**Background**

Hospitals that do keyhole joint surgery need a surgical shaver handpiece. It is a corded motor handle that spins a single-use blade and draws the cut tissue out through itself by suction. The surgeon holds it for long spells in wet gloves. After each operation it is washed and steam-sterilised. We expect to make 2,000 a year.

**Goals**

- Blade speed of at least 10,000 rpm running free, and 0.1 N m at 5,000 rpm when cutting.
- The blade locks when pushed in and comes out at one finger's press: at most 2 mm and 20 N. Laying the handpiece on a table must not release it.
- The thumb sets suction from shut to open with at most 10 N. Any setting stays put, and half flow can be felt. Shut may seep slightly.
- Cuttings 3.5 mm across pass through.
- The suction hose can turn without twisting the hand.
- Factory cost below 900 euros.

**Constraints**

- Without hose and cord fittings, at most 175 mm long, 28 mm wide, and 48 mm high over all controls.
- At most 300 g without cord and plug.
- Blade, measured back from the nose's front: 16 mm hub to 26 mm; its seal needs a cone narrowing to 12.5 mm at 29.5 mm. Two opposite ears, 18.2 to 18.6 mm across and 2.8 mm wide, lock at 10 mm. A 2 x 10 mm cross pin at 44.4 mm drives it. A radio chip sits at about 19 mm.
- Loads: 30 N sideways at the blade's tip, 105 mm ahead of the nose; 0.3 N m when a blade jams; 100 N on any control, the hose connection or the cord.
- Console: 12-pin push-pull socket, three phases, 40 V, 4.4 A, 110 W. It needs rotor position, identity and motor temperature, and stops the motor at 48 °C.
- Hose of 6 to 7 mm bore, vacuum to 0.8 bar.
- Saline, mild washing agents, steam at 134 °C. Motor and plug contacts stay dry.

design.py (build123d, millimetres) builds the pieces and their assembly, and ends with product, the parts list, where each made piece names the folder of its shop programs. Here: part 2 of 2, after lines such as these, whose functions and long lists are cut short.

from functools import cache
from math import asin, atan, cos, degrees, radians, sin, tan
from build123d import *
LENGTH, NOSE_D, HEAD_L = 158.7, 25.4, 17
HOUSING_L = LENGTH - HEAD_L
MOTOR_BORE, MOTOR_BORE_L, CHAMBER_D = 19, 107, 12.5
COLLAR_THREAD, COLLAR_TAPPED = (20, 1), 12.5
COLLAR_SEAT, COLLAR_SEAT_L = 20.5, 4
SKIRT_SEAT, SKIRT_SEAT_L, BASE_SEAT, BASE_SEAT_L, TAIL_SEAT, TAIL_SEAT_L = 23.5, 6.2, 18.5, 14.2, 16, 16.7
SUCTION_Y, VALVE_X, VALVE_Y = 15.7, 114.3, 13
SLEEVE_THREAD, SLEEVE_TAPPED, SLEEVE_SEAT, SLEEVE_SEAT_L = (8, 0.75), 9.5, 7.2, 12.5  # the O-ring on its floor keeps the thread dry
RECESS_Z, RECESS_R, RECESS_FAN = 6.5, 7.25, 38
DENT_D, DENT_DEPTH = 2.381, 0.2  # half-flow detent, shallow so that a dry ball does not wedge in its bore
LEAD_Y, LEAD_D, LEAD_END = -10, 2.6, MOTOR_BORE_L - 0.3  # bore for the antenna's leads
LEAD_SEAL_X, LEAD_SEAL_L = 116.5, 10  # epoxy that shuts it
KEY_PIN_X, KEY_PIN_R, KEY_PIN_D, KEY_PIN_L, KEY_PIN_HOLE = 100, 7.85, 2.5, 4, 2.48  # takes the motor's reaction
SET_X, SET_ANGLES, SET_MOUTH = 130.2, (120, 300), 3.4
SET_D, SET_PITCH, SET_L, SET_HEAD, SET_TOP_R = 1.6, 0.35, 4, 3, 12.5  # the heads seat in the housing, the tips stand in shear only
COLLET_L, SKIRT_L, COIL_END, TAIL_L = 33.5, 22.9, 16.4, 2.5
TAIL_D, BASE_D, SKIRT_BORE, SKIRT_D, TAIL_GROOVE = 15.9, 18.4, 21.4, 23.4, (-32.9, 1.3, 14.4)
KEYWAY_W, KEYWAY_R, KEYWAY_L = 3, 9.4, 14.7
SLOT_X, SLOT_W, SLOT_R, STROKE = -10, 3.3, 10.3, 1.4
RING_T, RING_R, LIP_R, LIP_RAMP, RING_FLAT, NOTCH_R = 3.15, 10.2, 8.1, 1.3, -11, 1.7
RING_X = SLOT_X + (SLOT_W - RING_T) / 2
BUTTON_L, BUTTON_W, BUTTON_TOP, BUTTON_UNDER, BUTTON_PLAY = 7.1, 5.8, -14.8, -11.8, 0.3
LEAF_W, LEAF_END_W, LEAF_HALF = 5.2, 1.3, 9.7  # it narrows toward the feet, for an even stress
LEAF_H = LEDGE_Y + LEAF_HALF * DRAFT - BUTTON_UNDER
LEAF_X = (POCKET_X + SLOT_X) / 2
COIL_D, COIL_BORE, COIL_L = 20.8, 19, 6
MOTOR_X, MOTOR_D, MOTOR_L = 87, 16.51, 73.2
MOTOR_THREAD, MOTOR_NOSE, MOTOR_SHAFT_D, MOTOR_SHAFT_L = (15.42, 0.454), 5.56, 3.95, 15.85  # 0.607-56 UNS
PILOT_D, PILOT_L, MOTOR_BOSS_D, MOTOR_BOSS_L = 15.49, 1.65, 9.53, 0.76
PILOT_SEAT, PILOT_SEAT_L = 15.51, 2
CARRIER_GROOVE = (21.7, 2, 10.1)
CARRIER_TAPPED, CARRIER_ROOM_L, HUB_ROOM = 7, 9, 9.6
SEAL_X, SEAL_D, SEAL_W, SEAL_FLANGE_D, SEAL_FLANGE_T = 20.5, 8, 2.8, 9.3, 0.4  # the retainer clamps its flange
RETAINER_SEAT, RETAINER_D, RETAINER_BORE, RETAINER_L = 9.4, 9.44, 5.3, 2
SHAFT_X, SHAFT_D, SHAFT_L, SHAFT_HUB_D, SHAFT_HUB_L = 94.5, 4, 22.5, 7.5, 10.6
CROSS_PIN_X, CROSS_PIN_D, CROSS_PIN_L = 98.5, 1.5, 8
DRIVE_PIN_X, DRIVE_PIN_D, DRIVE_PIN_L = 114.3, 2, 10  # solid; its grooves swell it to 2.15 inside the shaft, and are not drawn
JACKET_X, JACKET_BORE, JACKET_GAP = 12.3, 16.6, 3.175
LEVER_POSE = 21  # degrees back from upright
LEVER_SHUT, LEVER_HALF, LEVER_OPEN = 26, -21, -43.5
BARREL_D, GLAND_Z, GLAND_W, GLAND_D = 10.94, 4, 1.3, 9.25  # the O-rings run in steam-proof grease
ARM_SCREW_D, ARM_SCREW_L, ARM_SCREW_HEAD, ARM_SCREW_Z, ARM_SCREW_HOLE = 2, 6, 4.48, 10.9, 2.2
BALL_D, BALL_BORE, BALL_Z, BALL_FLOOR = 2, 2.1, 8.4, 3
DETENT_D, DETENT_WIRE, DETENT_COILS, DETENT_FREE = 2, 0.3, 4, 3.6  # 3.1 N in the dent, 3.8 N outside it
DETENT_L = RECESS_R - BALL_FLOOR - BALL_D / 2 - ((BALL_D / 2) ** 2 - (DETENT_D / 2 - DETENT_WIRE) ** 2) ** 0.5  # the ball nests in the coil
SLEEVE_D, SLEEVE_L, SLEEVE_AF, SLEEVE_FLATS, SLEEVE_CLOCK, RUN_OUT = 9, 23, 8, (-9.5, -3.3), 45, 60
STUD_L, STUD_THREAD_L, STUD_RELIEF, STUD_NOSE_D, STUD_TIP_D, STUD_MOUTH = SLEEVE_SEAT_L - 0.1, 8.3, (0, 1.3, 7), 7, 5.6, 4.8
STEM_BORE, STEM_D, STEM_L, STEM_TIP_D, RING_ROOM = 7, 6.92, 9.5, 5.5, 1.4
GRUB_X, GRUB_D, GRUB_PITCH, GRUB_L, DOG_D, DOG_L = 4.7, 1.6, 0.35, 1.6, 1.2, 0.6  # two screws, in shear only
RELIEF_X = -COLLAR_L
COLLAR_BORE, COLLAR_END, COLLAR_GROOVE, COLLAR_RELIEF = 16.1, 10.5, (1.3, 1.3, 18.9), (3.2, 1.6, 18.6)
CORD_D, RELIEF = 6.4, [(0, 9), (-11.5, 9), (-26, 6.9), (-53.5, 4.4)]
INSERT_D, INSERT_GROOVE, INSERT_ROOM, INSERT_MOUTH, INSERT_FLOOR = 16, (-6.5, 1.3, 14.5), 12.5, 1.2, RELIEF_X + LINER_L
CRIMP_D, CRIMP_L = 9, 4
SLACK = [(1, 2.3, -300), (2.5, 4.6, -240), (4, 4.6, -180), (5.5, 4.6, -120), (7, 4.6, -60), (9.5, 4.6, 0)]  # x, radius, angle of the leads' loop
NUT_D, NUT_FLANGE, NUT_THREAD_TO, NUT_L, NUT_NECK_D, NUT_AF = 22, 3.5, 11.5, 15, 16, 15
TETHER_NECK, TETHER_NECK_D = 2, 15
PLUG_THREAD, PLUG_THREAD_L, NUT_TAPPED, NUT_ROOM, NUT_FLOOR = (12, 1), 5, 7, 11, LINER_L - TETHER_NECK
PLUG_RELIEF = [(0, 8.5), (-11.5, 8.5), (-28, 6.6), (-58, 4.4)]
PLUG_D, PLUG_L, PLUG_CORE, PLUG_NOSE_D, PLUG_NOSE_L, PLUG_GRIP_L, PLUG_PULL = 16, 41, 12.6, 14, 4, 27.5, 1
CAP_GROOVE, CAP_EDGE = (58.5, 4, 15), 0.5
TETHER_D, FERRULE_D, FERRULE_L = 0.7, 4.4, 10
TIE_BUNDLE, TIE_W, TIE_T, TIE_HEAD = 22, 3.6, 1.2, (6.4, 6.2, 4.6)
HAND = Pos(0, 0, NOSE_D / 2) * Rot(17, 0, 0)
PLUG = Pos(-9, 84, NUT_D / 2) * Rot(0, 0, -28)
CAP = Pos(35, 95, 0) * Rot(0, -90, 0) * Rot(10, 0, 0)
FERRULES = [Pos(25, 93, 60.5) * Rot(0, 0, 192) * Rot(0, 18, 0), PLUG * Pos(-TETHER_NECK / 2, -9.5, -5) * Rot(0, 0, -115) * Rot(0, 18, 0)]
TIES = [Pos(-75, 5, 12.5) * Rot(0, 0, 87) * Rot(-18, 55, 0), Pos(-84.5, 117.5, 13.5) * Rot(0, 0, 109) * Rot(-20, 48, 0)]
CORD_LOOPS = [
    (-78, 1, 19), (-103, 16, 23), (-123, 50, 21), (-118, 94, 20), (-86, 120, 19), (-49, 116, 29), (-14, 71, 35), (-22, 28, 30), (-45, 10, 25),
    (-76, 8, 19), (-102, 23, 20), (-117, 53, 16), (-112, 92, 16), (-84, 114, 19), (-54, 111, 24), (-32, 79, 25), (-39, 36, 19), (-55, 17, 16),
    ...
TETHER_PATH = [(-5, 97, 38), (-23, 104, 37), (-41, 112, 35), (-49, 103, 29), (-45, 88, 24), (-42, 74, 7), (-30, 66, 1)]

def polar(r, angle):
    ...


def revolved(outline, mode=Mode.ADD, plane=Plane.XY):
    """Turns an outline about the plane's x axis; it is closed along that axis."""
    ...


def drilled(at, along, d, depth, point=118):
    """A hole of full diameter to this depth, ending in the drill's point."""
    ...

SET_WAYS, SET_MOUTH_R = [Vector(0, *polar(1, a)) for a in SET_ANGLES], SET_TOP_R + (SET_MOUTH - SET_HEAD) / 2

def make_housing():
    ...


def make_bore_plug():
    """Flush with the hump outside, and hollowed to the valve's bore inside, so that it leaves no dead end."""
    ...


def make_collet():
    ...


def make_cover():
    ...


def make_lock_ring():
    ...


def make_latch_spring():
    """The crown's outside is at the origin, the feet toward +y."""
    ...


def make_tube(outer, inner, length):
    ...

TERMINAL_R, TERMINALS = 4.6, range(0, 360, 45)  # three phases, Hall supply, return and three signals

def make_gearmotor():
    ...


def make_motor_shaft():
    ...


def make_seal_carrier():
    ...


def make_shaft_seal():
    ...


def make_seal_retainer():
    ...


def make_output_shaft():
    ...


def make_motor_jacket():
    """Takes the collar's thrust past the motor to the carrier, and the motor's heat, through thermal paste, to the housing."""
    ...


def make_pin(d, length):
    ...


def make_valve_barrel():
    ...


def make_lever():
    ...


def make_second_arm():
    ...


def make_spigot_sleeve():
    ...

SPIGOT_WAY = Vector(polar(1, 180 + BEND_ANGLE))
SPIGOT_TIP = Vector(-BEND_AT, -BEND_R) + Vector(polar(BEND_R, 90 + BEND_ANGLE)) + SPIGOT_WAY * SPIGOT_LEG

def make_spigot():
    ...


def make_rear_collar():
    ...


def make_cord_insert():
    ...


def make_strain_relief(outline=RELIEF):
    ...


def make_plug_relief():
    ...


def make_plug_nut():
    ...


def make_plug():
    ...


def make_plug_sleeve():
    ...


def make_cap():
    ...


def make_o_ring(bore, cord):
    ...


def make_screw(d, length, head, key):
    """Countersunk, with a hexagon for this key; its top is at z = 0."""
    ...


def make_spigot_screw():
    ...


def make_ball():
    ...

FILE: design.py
def make_detent_spring():
    with BuildPart() as spring:
        Cylinder(DETENT_D / 2, DETENT_L, align=(Align.CENTER, Align.CENTER, Align.MIN))
        Hole(DETENT_D / 2 - DETENT_WIRE)
    return spring.part


def make_memory():
    with BuildPart() as chip:
        Box(1.5, 4, 4, align=(Align.MAX, Align.CENTER, Align.CENTER))
    return chip.part


def make_ferrule():
    r = FERRULE_D / 2
    with BuildPart() as ferrule:
        revolved([(0, 0.6 * r), (1, r), (0.6 * FERRULE_L, r), (0.85 * FERRULE_L, 0.6 * r), (FERRULE_L, 0.55 * r)])
        drilled((0, 0, 0), (1, 0, 0), 2 * TETHER_D, FERRULE_L, 180)
    return ferrule.part


def make_cable_tie():
    r = TIE_BUNDLE / 2
    with BuildPart() as tie:
        with Locations((0, 0, 0.2 - r - TIE_HEAD[2] / 2)):
            Box(*TIE_HEAD)
            fillet(tie.edges().filter_by(Axis.Z), 1.2)
        with BuildSketch(Plane.XZ):
            Circle(r + TIE_T)
            Circle(r, mode=Mode.SUBTRACT)
        extrude(amount=TIE_W / 2, both=True)
    return tie.part


def spot(frame, x=0, y=0, z=0):
    return list((frame * Pos(x, y, z)).position)


def way(frame, x=0, y=0, z=0):
    return list(Vector(spot(frame, x, y, z)) - frame.position)


def cable(d, finish, points):
    """A cable that runs smoothly through these points."""
    steps = [(Vector(b) - Vector(a)).normalized() for a, b in zip(points, points[1:])]
    headings = [(a + b).normalized() for a, b in zip(steps[:1] + steps, steps + steps[-1:])]
    return {"d": d, "finish": finish, "through": [["frame", list(p), list(h)] for p, h in zip(points, headings)]}


if __name__ == "__main__":
    NOSE = HAND * Pos(LENGTH, 0, 0)
    MOTOR = HAND * Pos(MOTOR_X, 0, 0)
    VALVE = HAND * Pos(VALVE_X, VALVE_Y, 0) * Rot(0, 0, LEVER_POSE)
    SUCTION = HAND * Pos(0, SUCTION_Y, 0)
    SWIVEL = SUCTION * Pos(-SLEEVE_L, 0, 0)
    ALONG_X = Rot(0, 90, 0)
    crimp_ring, ferrule, tie = make_tube(CRIMP_D, CORD_D, CRIMP_L), make_ferrule(), make_cable_tie()
    set_screw, spigot_screw, valve_o_ring = make_screw(SET_D, SET_L, SET_HEAD, 0.9), make_spigot_screw(), make_o_ring(9, 1)

    def seated(groove):
        return Pos(groove[0] + groove[1] / 2, 0, 0) * ALONG_X

    assembly = Compound(children=[
        HAND * make_housing(),  # Housing-1
        SUCTION * make_bore_plug(),  # Bore plug-1
        HAND * Pos(KEY_PIN_X, 0, -KEY_PIN_R - KEY_PIN_L) * make_pin(KEY_PIN_D, KEY_PIN_L),  # Key pin-1
        HAND * Pos(LEAD_SEAL_X, LEAD_Y, 0) * ALONG_X * make_pin(LEAD_D - 0.04, LEAD_SEAL_L),  # Lead seal-1
        NOSE * make_collet(),  # Collet-1
        NOSE * Pos(-COIL_END - COIL_L, 0, 0) * make_tube(COIL_D, COIL_BORE, COIL_L),  # Antenna coil-1
        NOSE * seated(TAIL_GROOVE) * make_o_ring(14, 1),  # Collet O-ring-1
        *[HAND * Rot(a - 90, 0, 0) * Pos(SET_X, 0, SET_TOP_R) * set_screw for a in SET_ANGLES],  # Set screw
        NOSE * Pos(LEAF_X, BUTTON_UNDER, 0) * make_latch_spring(),  # Latch spring-1
        NOSE * make_lock_ring(),  # Lock ring-1
        NOSE * make_cover(),  # Cover-1
        MOTOR * make_gearmotor(),  # Gearmotor-1
        MOTOR * make_motor_shaft(),  # Motor shaft-1
        MOTOR * Pos(-MOTOR_L, 0, 0) * make_memory(),  # Identity memory-1
        MOTOR * make_seal_carrier(),  # Seal carrier-1
        MOTOR * seated(CARRIER_GROOVE) * make_o_ring(10, 1.5),  # Carrier O-ring-1
        MOTOR * Pos(SEAL_X, 0, 0) * make_shaft_seal(),  # Shaft seal-1
        MOTOR * Pos(SEAL_X - RETAINER_L, 0, 0) * make_seal_retainer(),  # Seal retainer-1
        HAND * Pos(SHAFT_X, 0, 0) * make_output_shaft(),  # Output shaft-1
        HAND * Pos(CROSS_PIN_X, 0, -CROSS_PIN_L / 2) * make_pin(CROSS_PIN_D, CROSS_PIN_L),  # Cross pin-1
        HAND * Pos(DRIVE_PIN_X, 0, -DRIVE_PIN_L / 2) * make_pin(DRIVE_PIN_D, DRIVE_PIN_L),  # Drive pin-1
        HAND * Pos(JACKET_X, 0, 0) * make_motor_jacket(),  # Motor jacket-1
        HAND * make_rear_collar(),  # Rear collar-1
        HAND * seated(COLLAR_GROOVE) * make_o_ring(18.5, 1),  # Collar O-ring-1
        HAND * make_cord_insert(),  # Cord insert-1
        HAND * seated(INSERT_GROOVE) * make_o_ring(14, 1),  # Insert O-ring-1
        HAND * Pos(RELIEF_X, 0, 0) * make_strain_relief(),  # Strain relief-1
        HAND * Pos(INSERT_FLOOR, 0, 0) * crimp_ring,  # Crimp ring-1

        VALVE * make_valve_barrel(),  # Valve barrel-1
        *[VALVE * Pos(0, 0, side * (GLAND_Z + GLAND_W / 2)) * valve_o_ring for side in (1, -1)],  # Valve O-ring
        VALVE * make_lever(),  # Lever-1
        VALVE * Rot(0, 180, 0) * make_second_arm(),  # Second arm-1
        VALVE * Rot(0, 180, 0) * Pos(0, 0, ARM_SCREW_Z) * make_screw(ARM_SCREW_D, ARM_SCREW_L, ARM_SCREW_HEAD, 1.3),  # Arm screw-1
        VALVE * Pos(0, -BALL_FLOOR, -BALL_Z) * Rot(90, 0, 0) * make_detent_spring(),  # Detent spring-1
        VALVE * Pos(0, BALL_D / 2 - RECESS_R, -BALL_Z) * make_ball(),  # Detent ball-1
        SUCTION * make_spigot_sleeve(),  # Spigot sleeve-1
        SUCTION * seated((SLEEVE_SEAT_L - RING_ROOM, RING_ROOM)) * make_o_ring(5.5, 1),  # Sleeve O-ring-1
        SWIVEL * make_spigot(),  # Spigot-1
        SWIVEL * seated((STEM_L - RING_ROOM, RING_ROOM)) * make_o_ring(5.5, 1),  # Swivel O-ring-1
        *[SWIVEL * Rot(a, 0, 0) * Pos(GRUB_X, 0, SLEEVE_D / 2) * spigot_screw for a in (0, 180)],  # Spigot screw
        PLUG * make_plug_nut(),  # Plug nut-1
        PLUG * seated((NUT_FLANGE, 1.5)) * make_o_ring(16.5, 1.5),  # Cap O-ring-1
        PLUG * Pos(-TETHER_NECK, 0, 0) * make_plug_relief(),  # Plug relief-1
        PLUG * Pos(NUT_FLOOR, 0, 0) * crimp_ring,  # Crimp ring-2
        PLUG * Pos(NUT_L, 0, 0) * make_plug(),  # Plug-1
        PLUG * Pos(NUT_L, 0, 0) * make_plug_sleeve(),  # Plug sleeve-1
        CAP * make_cap(),  # Cap-1
        *[place * ferrule for place in FERRULES],  # Tether sleeve
        *[place * tie for place in TIES],  # Cable tie
    ])

    FORE, AFT, BELOW, NEAR, FAR = way(HAND, 1), way(HAND, -1), way(HAND, y=-1), way(HAND, z=1), way(HAND, z=-1)
    MOTOR_END, RELIEF_END, PLUG_END = MOTOR_X - MOTOR_L, RELIEF[-1][0] + RELIEF_X, PLUG_RELIEF[-1][0] - TETHER_NECK
    OPEN, SHUT = LEVER_POSE - LEVER_OPEN, LEVER_POSE - LEVER_SHUT
    cord = [*(spot(HAND, x) for x in (1, RELIEF_END + 10, RELIEF_END)), *CORD_LOOPS, *(spot(PLUG, x) for x in (PLUG_END, PLUG_END + 10, NUT_L - PLUG_THREAD_L))]
    motor_leads = [[*(spot(HAND, x, *polar(r, a + turn)) for x, r, turn in SLACK), spot(HAND, MOTOR_END - 2, *polar(TERMINAL_R, a))] for a in TERMINALS]
    memory_leads = [[*(spot(HAND, x, *polar(r / 2, a + turn)) for x, r, turn in SLACK), spot(HAND, MOTOR_END - 1.5, *polar(0.8, a))] for a in (90, 270)]
    to_coil = [(JACKET_X - 0.7, -5.9), (JACKET_X + 0.6, -7), (MOTOR_END - 0.4, -8.4), (MOTOR_END + 3, -8.9), (MOTOR_END + 8, -8.9), (MOTOR_BORE_L - 10, -9),
               (MOTOR_BORE_L, -9.1), (LEAD_SEAL_X - 3, LEAD_Y), (LEAD_SEAL_X, LEAD_Y), (LENGTH - COIL_END - COIL_L, LEAD_Y)]
    antenna_leads = [[*(spot(HAND, x, *polar(1.25 * r + z, 190 + turn)) for x, r, turn in SLACK), *(spot(HAND, x, y, z) for x, y in to_coil)] for z in (-0.2, 0.2)]
    tether = [*(spot(CAP, CAP_GROOVE[0] + 2, *polar(CAP_GROOVE[2] / 2 + TETHER_D / 2, a)) for a in range(90, 451, 45)),
              spot(FERRULES[0]), spot(FERRULES[0], FERRULE_L), *TETHER_PATH, spot(FERRULES[1], FERRULE_L), spot(FERRULES[1]),
              *(spot(PLUG, -TETHER_NECK / 2, *polar(TETHER_NECK_D / 2 + TETHER_D / 2, a)) for a in range(180, -181, -45))]

    def made(folder, material, finish, **more):
        return {"folder": folder, "material": material, "finish": finish, **more}

    def bought(name, material, finish, **more):
        return {"bought": name, "material": material, "finish": finish, **more}

    def o_ring(size):
        return bought(f"ORING {size}", "rubber EPDM", "black rubber")

    def thread(male, size, x0, x1):
        return {"male": male, "d": size[0], "pitch": size[1], "from": [x0, 0, 0], "to": [x1, 0, 0]}

    def put(name, side=None, travel=25):
        return {"put": [name], "from": side, "travel": travel} if side else {"put": [name]}

    STEEL, SATIN, ALUMINIUM, BLACK = "stainless steel 316", "stainless steel", "aluminium 6061-T6", "black anodised"
    GEARMOTOR = ("autoclavable brushless gearmotor 16.51 x 73.2 with Hall sensors, 6:1, high-speed build (rotor, bearings and gear for 75000 rpm), "
                 "12000 rpm unloaded at 40 V, 0.117 N m at 4.4 A, 83 W")
    # Case and winding are those of a catalogue unit, whose standard build (24 V, 7350 rpm) is too slow for a shaver
    PUSH_PULL = "push-pull cable plug, 12 pins, 5 A, autoclavable"
    product = {
        "name": "Arthroscopic shaver handpiece",
        "yearly": 2000,
        "pieces": {
            "Housing": made("housing", ALUMINIUM, BLACK, threads=[
                thread(False, COLLAR_THREAD, COLLAR_SEAT_L, COLLAR_TAPPED),
                {**thread(False, SLEEVE_THREAD, 0, 0), "from": [0, SUCTION_Y, 0], "to": [SLEEVE_TAPPED, SUCTION_Y, 0]}]),
            "Bore plug": made("bore_plug", ALUMINIUM, BLACK),
            "Collet": made("collet", "PPSU", "#7d8582 plastic"),
            "Lock ring": made("lock_ring", STEEL, SATIN),
            "Latch spring": made("latch_spring", "stainless spring steel 301", SATIN, flexible=True),
            "Cover": made("cover", "stainless steel 420", SATIN),
            "Seal carrier": made("seal_carrier", ALUMINIUM, BLACK, threads=[thread(False, MOTOR_THREAD, PILOT_SEAT_L, CARRIER_TAPPED)]),
            "Seal retainer": made("seal_retainer", ALUMINIUM, "aluminium"),
            "Output shaft": made("output_shaft", "stainless steel 420", SATIN),
            "Motor jacket": made("motor_jacket", ALUMINIUM, "aluminium"),
            "Rear collar": made("rear_collar", ALUMINIUM, BLACK, threads=[thread(True, COLLAR_THREAD, sum(COLLAR_RELIEF[:2]), COLLAR_END)]),
            "Cord insert": made("cord_insert", ALUMINIUM, BLACK),
            "Strain relief": made("strain_relief", "silicone", "black rubber"),
            "Valve barrel": made("valve_barrel", STEEL, SATIN),
            "Lever": made("lever", STEEL, SATIN),
            "Second arm": made("second_arm", STEEL, SATIN),
            "Detent spring": made("detent_spring", "stainless spring steel 301", SATIN),
            "Spigot sleeve": made("spigot_sleeve", STEEL, SATIN, threads=[thread(True, SLEEVE_THREAD, STUD_RELIEF[1], STUD_THREAD_L)]),
            "Spigot": made("spigot", STEEL, "chrome"),
            "Plug nut": made("plug_nut", ALUMINIUM, BLACK, threads=[thread(False, PLUG_THREAD, NUT_L - NUT_TAPPED, NUT_L)]),
            "Plug relief": made("plug_relief", "silicone", "black rubber"),
            "Cap": made("cap", ALUMINIUM, BLACK),
            "Gearmotor": bought(GEARMOTOR, "stainless steel 303", SATIN, grams=104, threads=[thread(True, MOTOR_THREAD, PILOT_L, MOTOR_NOSE)]),
            "Motor shaft": bought(GEARMOTOR, "stainless steel 420", SATIN, grams=2),
            "Lead seal": bought("potting resin, two-part medical epoxy for 150 C", "resin", "black plastic", grams=0.06),
            "Antenna coil": bought("self-bonded RFID air coil 19 x 20.8 x 6, class H wire", "copper", "copper", grams=1),
            "Identity memory": bought("one-wire memory chip, 1 kbit, with temperature sensor", "bakelite", "black plastic", grams=0.1),
            "Shaft seal": bought("flanged spring-energised rotary shaft seal 5 x 8 x 2.8, filled PTFE", "PTFE", "dark grey plastic", flexible=True),
            "Cross pin": bought("slotted spring pin ISO 8752 1.5 x 8, stainless", "stainless spring steel 301", SATIN),
            "Drive pin": bought("grooved pin ISO 8742 2 x 10, grooved in its middle third, stainless", STEEL, SATIN),
            "Key pin": bought("ISO2338 2.5x4", STEEL, SATIN),
            "Set screw": bought("countersunk screw M1.6 x 4, hexagon drive, stainless", STEEL, "blackened steel",
                                threads=[{"male": True, "d": SET_D, "pitch": SET_PITCH, "from": [0, 0, (SET_D - SET_HEAD) / 2], "to": [0, 0, -SET_L]}]),
            "Arm screw": bought("ISO10642 M2x6", STEEL, SATIN),
            "Spigot screw": bought("slotted instrument screw M1.6 x 1.6 with dog point, stainless", STEEL, SATIN,
                                   threads=[{"male": True, "d": GRUB_D, "pitch": GRUB_PITCH, "from": [0, 0, 0], "to": [0, 0, DOG_L - GRUB_L]}]),
            "Detent ball": bought("PEEK ball 2 mm", "PEEK", "#c9b99a plastic"),
            "Collet O-ring": o_ring("14x1"), "Carrier O-ring": o_ring("10x1.5"), "Collar O-ring": o_ring("18.5x1"), "Insert O-ring": o_ring("14x1"),
            "Valve O-ring": o_ring("9x1"), "Sleeve O-ring": o_ring("5.5x1"), "Swivel O-ring": o_ring("5.5x1"), "Cap O-ring": o_ring("16.5x1.5"),
            "Crimp ring": bought("crimp ring, cord grip for 6.4 mm cable", "stainless steel 304", SATIN),
            # The plug is black-chromed brass round a PEEK insert
            "Plug": bought(PUSH_PULL, "brass C360", "blackened steel", grams=22, threads=[thread(True, PLUG_THREAD, -PLUG_THREAD_L, 0)]),
            "Plug sleeve": bought(PUSH_PULL, "brass C360", "blackened steel", grams=12),
            "Tether sleeve": bought("covered crimp sleeve for 0.7 mm wire rope", "copper", "dark grey plastic", grams=0.5),
            "Cable tie": bought("cable tie 3.6 x 140, nylon, 180 N", "pa66", "black plastic", grams=0.7, flexible=True),
        },
        "bodies": {
            "frame": ["Housing-1"],  # with plug and cap, which hang on cord and tether; the cap screws onto the plug nut for washing
            "rotor": ["Motor shaft-1", "Output shaft-1", "Cross pin-1", "Drive pin-1"],
            "valve": ["Valve barrel-1", "Lever-1", "Second arm-1", "Arm screw-1", "Valve O-ring-1", "Valve O-ring-2", "Detent spring-1"],
            "ball": ["Detent ball-1"],
            "latch": ["Lock ring-1"],
            "spigot": ["Spigot-1"],
            "plug sleeve": ["Plug sleeve-1"],
        },
        "joins": [
            ["Collet-1", "Housing-1", "glue"], ["Antenna coil-1", "Collet-1", "glue"], ["Identity memory-1", "Gearmotor-1", "glue"],
            ["Lead seal-1", "Housing-1", "glue"],  # all epoxy; it also fills the coil's room, where it isn't drawn
            # The rings are crimped on the cord, bear on a shoulder and lie in potting that isn't drawn
            ["Crimp ring-1", "Cord insert-1", "glue"], ["Crimp ring-2", "Plug nut-1", "glue"],
            ["Cover-1", "Collet-1", "snap"],  # and bonded under its legs with epoxy, which keeps it home
            # Thread locker
            ["Gearmotor-1", "Seal carrier-1", "glue"], ["Rear collar-1", "Housing-1", "glue"], ["Spigot sleeve-1", "Housing-1", "glue"],
            ["Arm screw-1", "Valve barrel-1", "glue"], ["Plug-1", "Plug nut-1", "glue"],
            *[[f"Set screw-{k}", "Housing-1", "glue"] for k in (1, 2)],
            ["Bore plug-1", "Housing-1", "press"], ["Key pin-1", "Housing-1", "press"],  # both are set in retaining compound, which seals them
            ["Seal retainer-1", "Seal carrier-1", "press"], ["Cross pin-1", "Output shaft-1", "press"], ["Drive pin-1", "Output shaft-1", "press"],
            # Laser: round the end of the lever's stub, and a tack on each spigot screw once it is flush
            ["Lever-1", "Valve barrel-1", "weld"], *[[f"Spigot screw-{k}", "Spigot sleeve-1", "weld"] for k in (1, 2)],
            # The reliefs are moulded on metal and cord at once: they cure to the cord's silicone jacket and to the primed metal
            ["Strain relief-1", "Cord insert-1", "overmould"], ["Plug relief-1", "Plug nut-1", "overmould"],
        ],
        "joints": [
            {"name": "drive", "type": "hinge", "on": "frame", "moves": "rotor", "at": spot(HAND, CROSS_PIN_X), "axis": FORE},
            {"name": "suction", "type": "hinge", "on": "frame", "moves": "valve", "at": spot(VALVE), "axis": FAR, "range": [SHUT, OPEN],
             "holds_by": ["Valve O-ring-1", "Housing-1"]},
            {"name": "detent", "type": "slide", "on": "valve", "moves": "ball", "at": spot(VALVE, 0, BALL_D / 2 - RECESS_R, -BALL_Z), "axis": way(VALVE, y=-1), "range": [0, DENT_DEPTH]},
            {"name": "release", "type": "slide", "on": "frame", "moves": "latch", "at": spot(NOSE, RING_X + RING_T / 2), "axis": way(HAND, y=1), "range": [0, STROKE]},
            {"name": "swivel", "type": "hinge", "on": "frame", "moves": "spigot", "at": spot(SWIVEL, GRUB_X), "axis": FORE, "holds_by": ["Swivel O-ring-1", "Spigot-1"]},
            {"name": "unplug", "type": "slide", "on": "frame", "moves": "plug sleeve", "at": spot(PLUG, NUT_L + PLUG_L / 2), "axis": way(PLUG, -1), "range": [0, PLUG_PULL]},
        ],
        "stops": [
            {"joint": "suction", "at": SHUT, "between": ["Lever-1", "Housing-1"]}, {"joint": "suction", "at": OPEN, "between": ["Lever-1", "Housing-1"]},
            {"joint": "release", "at": 0, "between": ["Lock ring-1", "Cover-1"]}, {"joint": "release", "at": STROKE, "between": ["Lock ring-1", "Collet-1"]},
        ],
        "followers": [{"joint": "detent", "between": ["Detent ball-1", "Housing-1"], "toward": 1}],
        "springs": [
            {"copy": "Detent spring-1", "from": ["valve", spot(VALVE, 0, -BALL_FLOOR, -BALL_Z)], "to": ["ball", spot(VALVE, 0, -BALL_FLOOR - DETENT_L, -BALL_Z)]},
            {"copy": "Latch spring-1", "from": ["frame", spot(NOSE, LEAF_X, BUTTON_UNDER + LEAF_H, LEAF_HALF)], "to": ["latch", spot(NOSE, LEAF_X, BUTTON_UNDER)]},
        ],
        "cables": [  # the cord's twelve cores are drawn in the handpiece only; at the far end they go to the plug's pins
            cable(CORD_D, "black rubber", cord), cable(TETHER_D, "black plastic", tether),
            *[cable(1.3, "red plastic", lead) for lead in motor_leads[:3]], *[cable(0.6, "blue plastic", lead) for lead in motor_leads[3:] + memory_leads],
            *[cable(0.35, "copper", lead) for lead in antenna_leads],
        ],
        "order": [
            put("Housing-1"), put("Bore plug-1", FORE), put("Key pin-1", FAR),
            {"put": ["Lead seal-1"], "in_place": "poured"},  # round the antenna's leads, just before the nose goes home
            {"group": "nose", "steps": [put("Collet-1"), put("Antenna coil-1", AFT), put("Collet O-ring-1", AFT)]}, put("@nose", FORE),
            *[put(f"Set screw-{k + 1}", way(HAND, *side)) for k, side in enumerate(SET_WAYS)],
            put("Latch spring-1", BELOW), put("Lock ring-1", BELOW, 30), put("Cover-1", BELOW),
            {"group": "carrier", "steps": [put("Seal carrier-1"), put("Shaft seal-1", AFT), put("Seal retainer-1", AFT), put("Carrier O-ring-1", FORE)]},
            {"group": "cartridge", "steps": [{"put": ["Gearmotor-1", "Motor shaft-1"]}, put("Output shaft-1", FORE), put("Cross pin-1", NEAR),
                                             put("@carrier", FORE, 35), put("Drive pin-1", NEAR), put("Identity memory-1", AFT), put("Motor jacket-1", AFT, 80)]},
            put("@cartridge", AFT, 125),  # the antenna's leads are drawn taut along the flat and the slit
            # The collar goes on before the relief is moulded; it is not primed, so the silicone leaves it free to turn
            {"group": "cord end", "steps": [put("Cord insert-1"), put("Insert O-ring-1", AFT), put("Rear collar-1", AFT, 30), put("Crimp ring-1", FORE),
                                            put("Strain relief-1", AFT), put("Collar O-ring-1", FORE)]}, put("@cord end", AFT),
            {"group": "valve", "steps": [put("Valve barrel-1"), put("Lever-1", NEAR), put("Valve O-ring-1", FAR)]}, put("@valve", NEAR), put("Valve O-ring-2", FAR),
            {"group": "arm", "steps": [put("Second arm-1"), put("Detent spring-1", way(VALVE, y=-1)), put("Detent ball-1", way(VALVE, y=-1))]},
            put("@arm", FAR), put("Arm screw-1", FAR),
            put("Sleeve O-ring-1", AFT), put("Spigot sleeve-1", AFT),
            put("Swivel O-ring-1", AFT), put("Spigot-1", AFT, 12), put("Spigot screw-1", NEAR), put("Spigot screw-2", FAR),
            {"group": "plug", "steps": [put("Plug nut-1"), put("Crimp ring-2", way(PLUG, 1)), {"put": ["Plug-1", "Plug sleeve-1"], "from": way(PLUG, 1), "travel": 10},
                                        put("Plug relief-1", way(PLUG, -1)), put("Cap O-ring-1", way(PLUG, 1), 60)]},
            *[put(name, [0, 0, 1], 70) for name in ("@plug", "Cap-1", "Cable tie-1", "Cable tie-2")],
            *[put(f"Tether sleeve-{k + 1}", way(place, 1), 10) for k, place in enumerate(FERRULES)],
        ],
        "show": [
            {"move": {"release": STROKE}, "seconds": 0.5}, {"move": {"release": 0}, "seconds": 0.4}, {"move": {"swivel": 180}, "seconds": 0.9},
            {"move": {"suction": OPEN}, "seconds": 1}, {"move": {"drive": 1440}, "seconds": 1.5, "steady": True}, {"move": {"drive": 720}, "seconds": 0.7},
            {"move": {"suction": 0, "swivel": 0}, "seconds": 1},
        ],
        "stands": False,
        "beside": ["Cable tie-1", "Cable tie-2"],  # they are closed round the coiled cord
        "spec": {
            # The console isolates the supply, holds the motor to 4.4 A and 83 W, and stops it when the sensor on its case passes 48 C
            "volts": 40, "watts": 110,
            "loads": [{"joint": "drive", "newton_metres": 0.3},  # the shock of a jammed blade
                      {"joint": "suction", "newtons": 100}, {"joint": "release", "newtons": 100},
                      {"on": "Spigot-1", "newtons": 100, "way": FAR, "at": spot(SWIVEL, *SPIGOT_TIP)},
                      {"on": "Collet-1", "newtons": 165, "way": BELOW, "at": spot(NOSE, -2, -KEYWAY_R)}],  # 30 N across a blade's tip
            # Saline and cuttings, drawn by a vacuum of up to 0.8 bar
            "flows": [{"of": "water", "bar": 0.8, "in": spot(HAND, HOUSING_L - TAIL_SEAT_L - 2), "out": spot(SWIVEL, *(SPIGOT_TIP - SPIGOT_WAY * 2)),
                       "open": {"suction": OPEN}, "shut": {"suction": SHUT}, "bore": 4}],
        },
    }
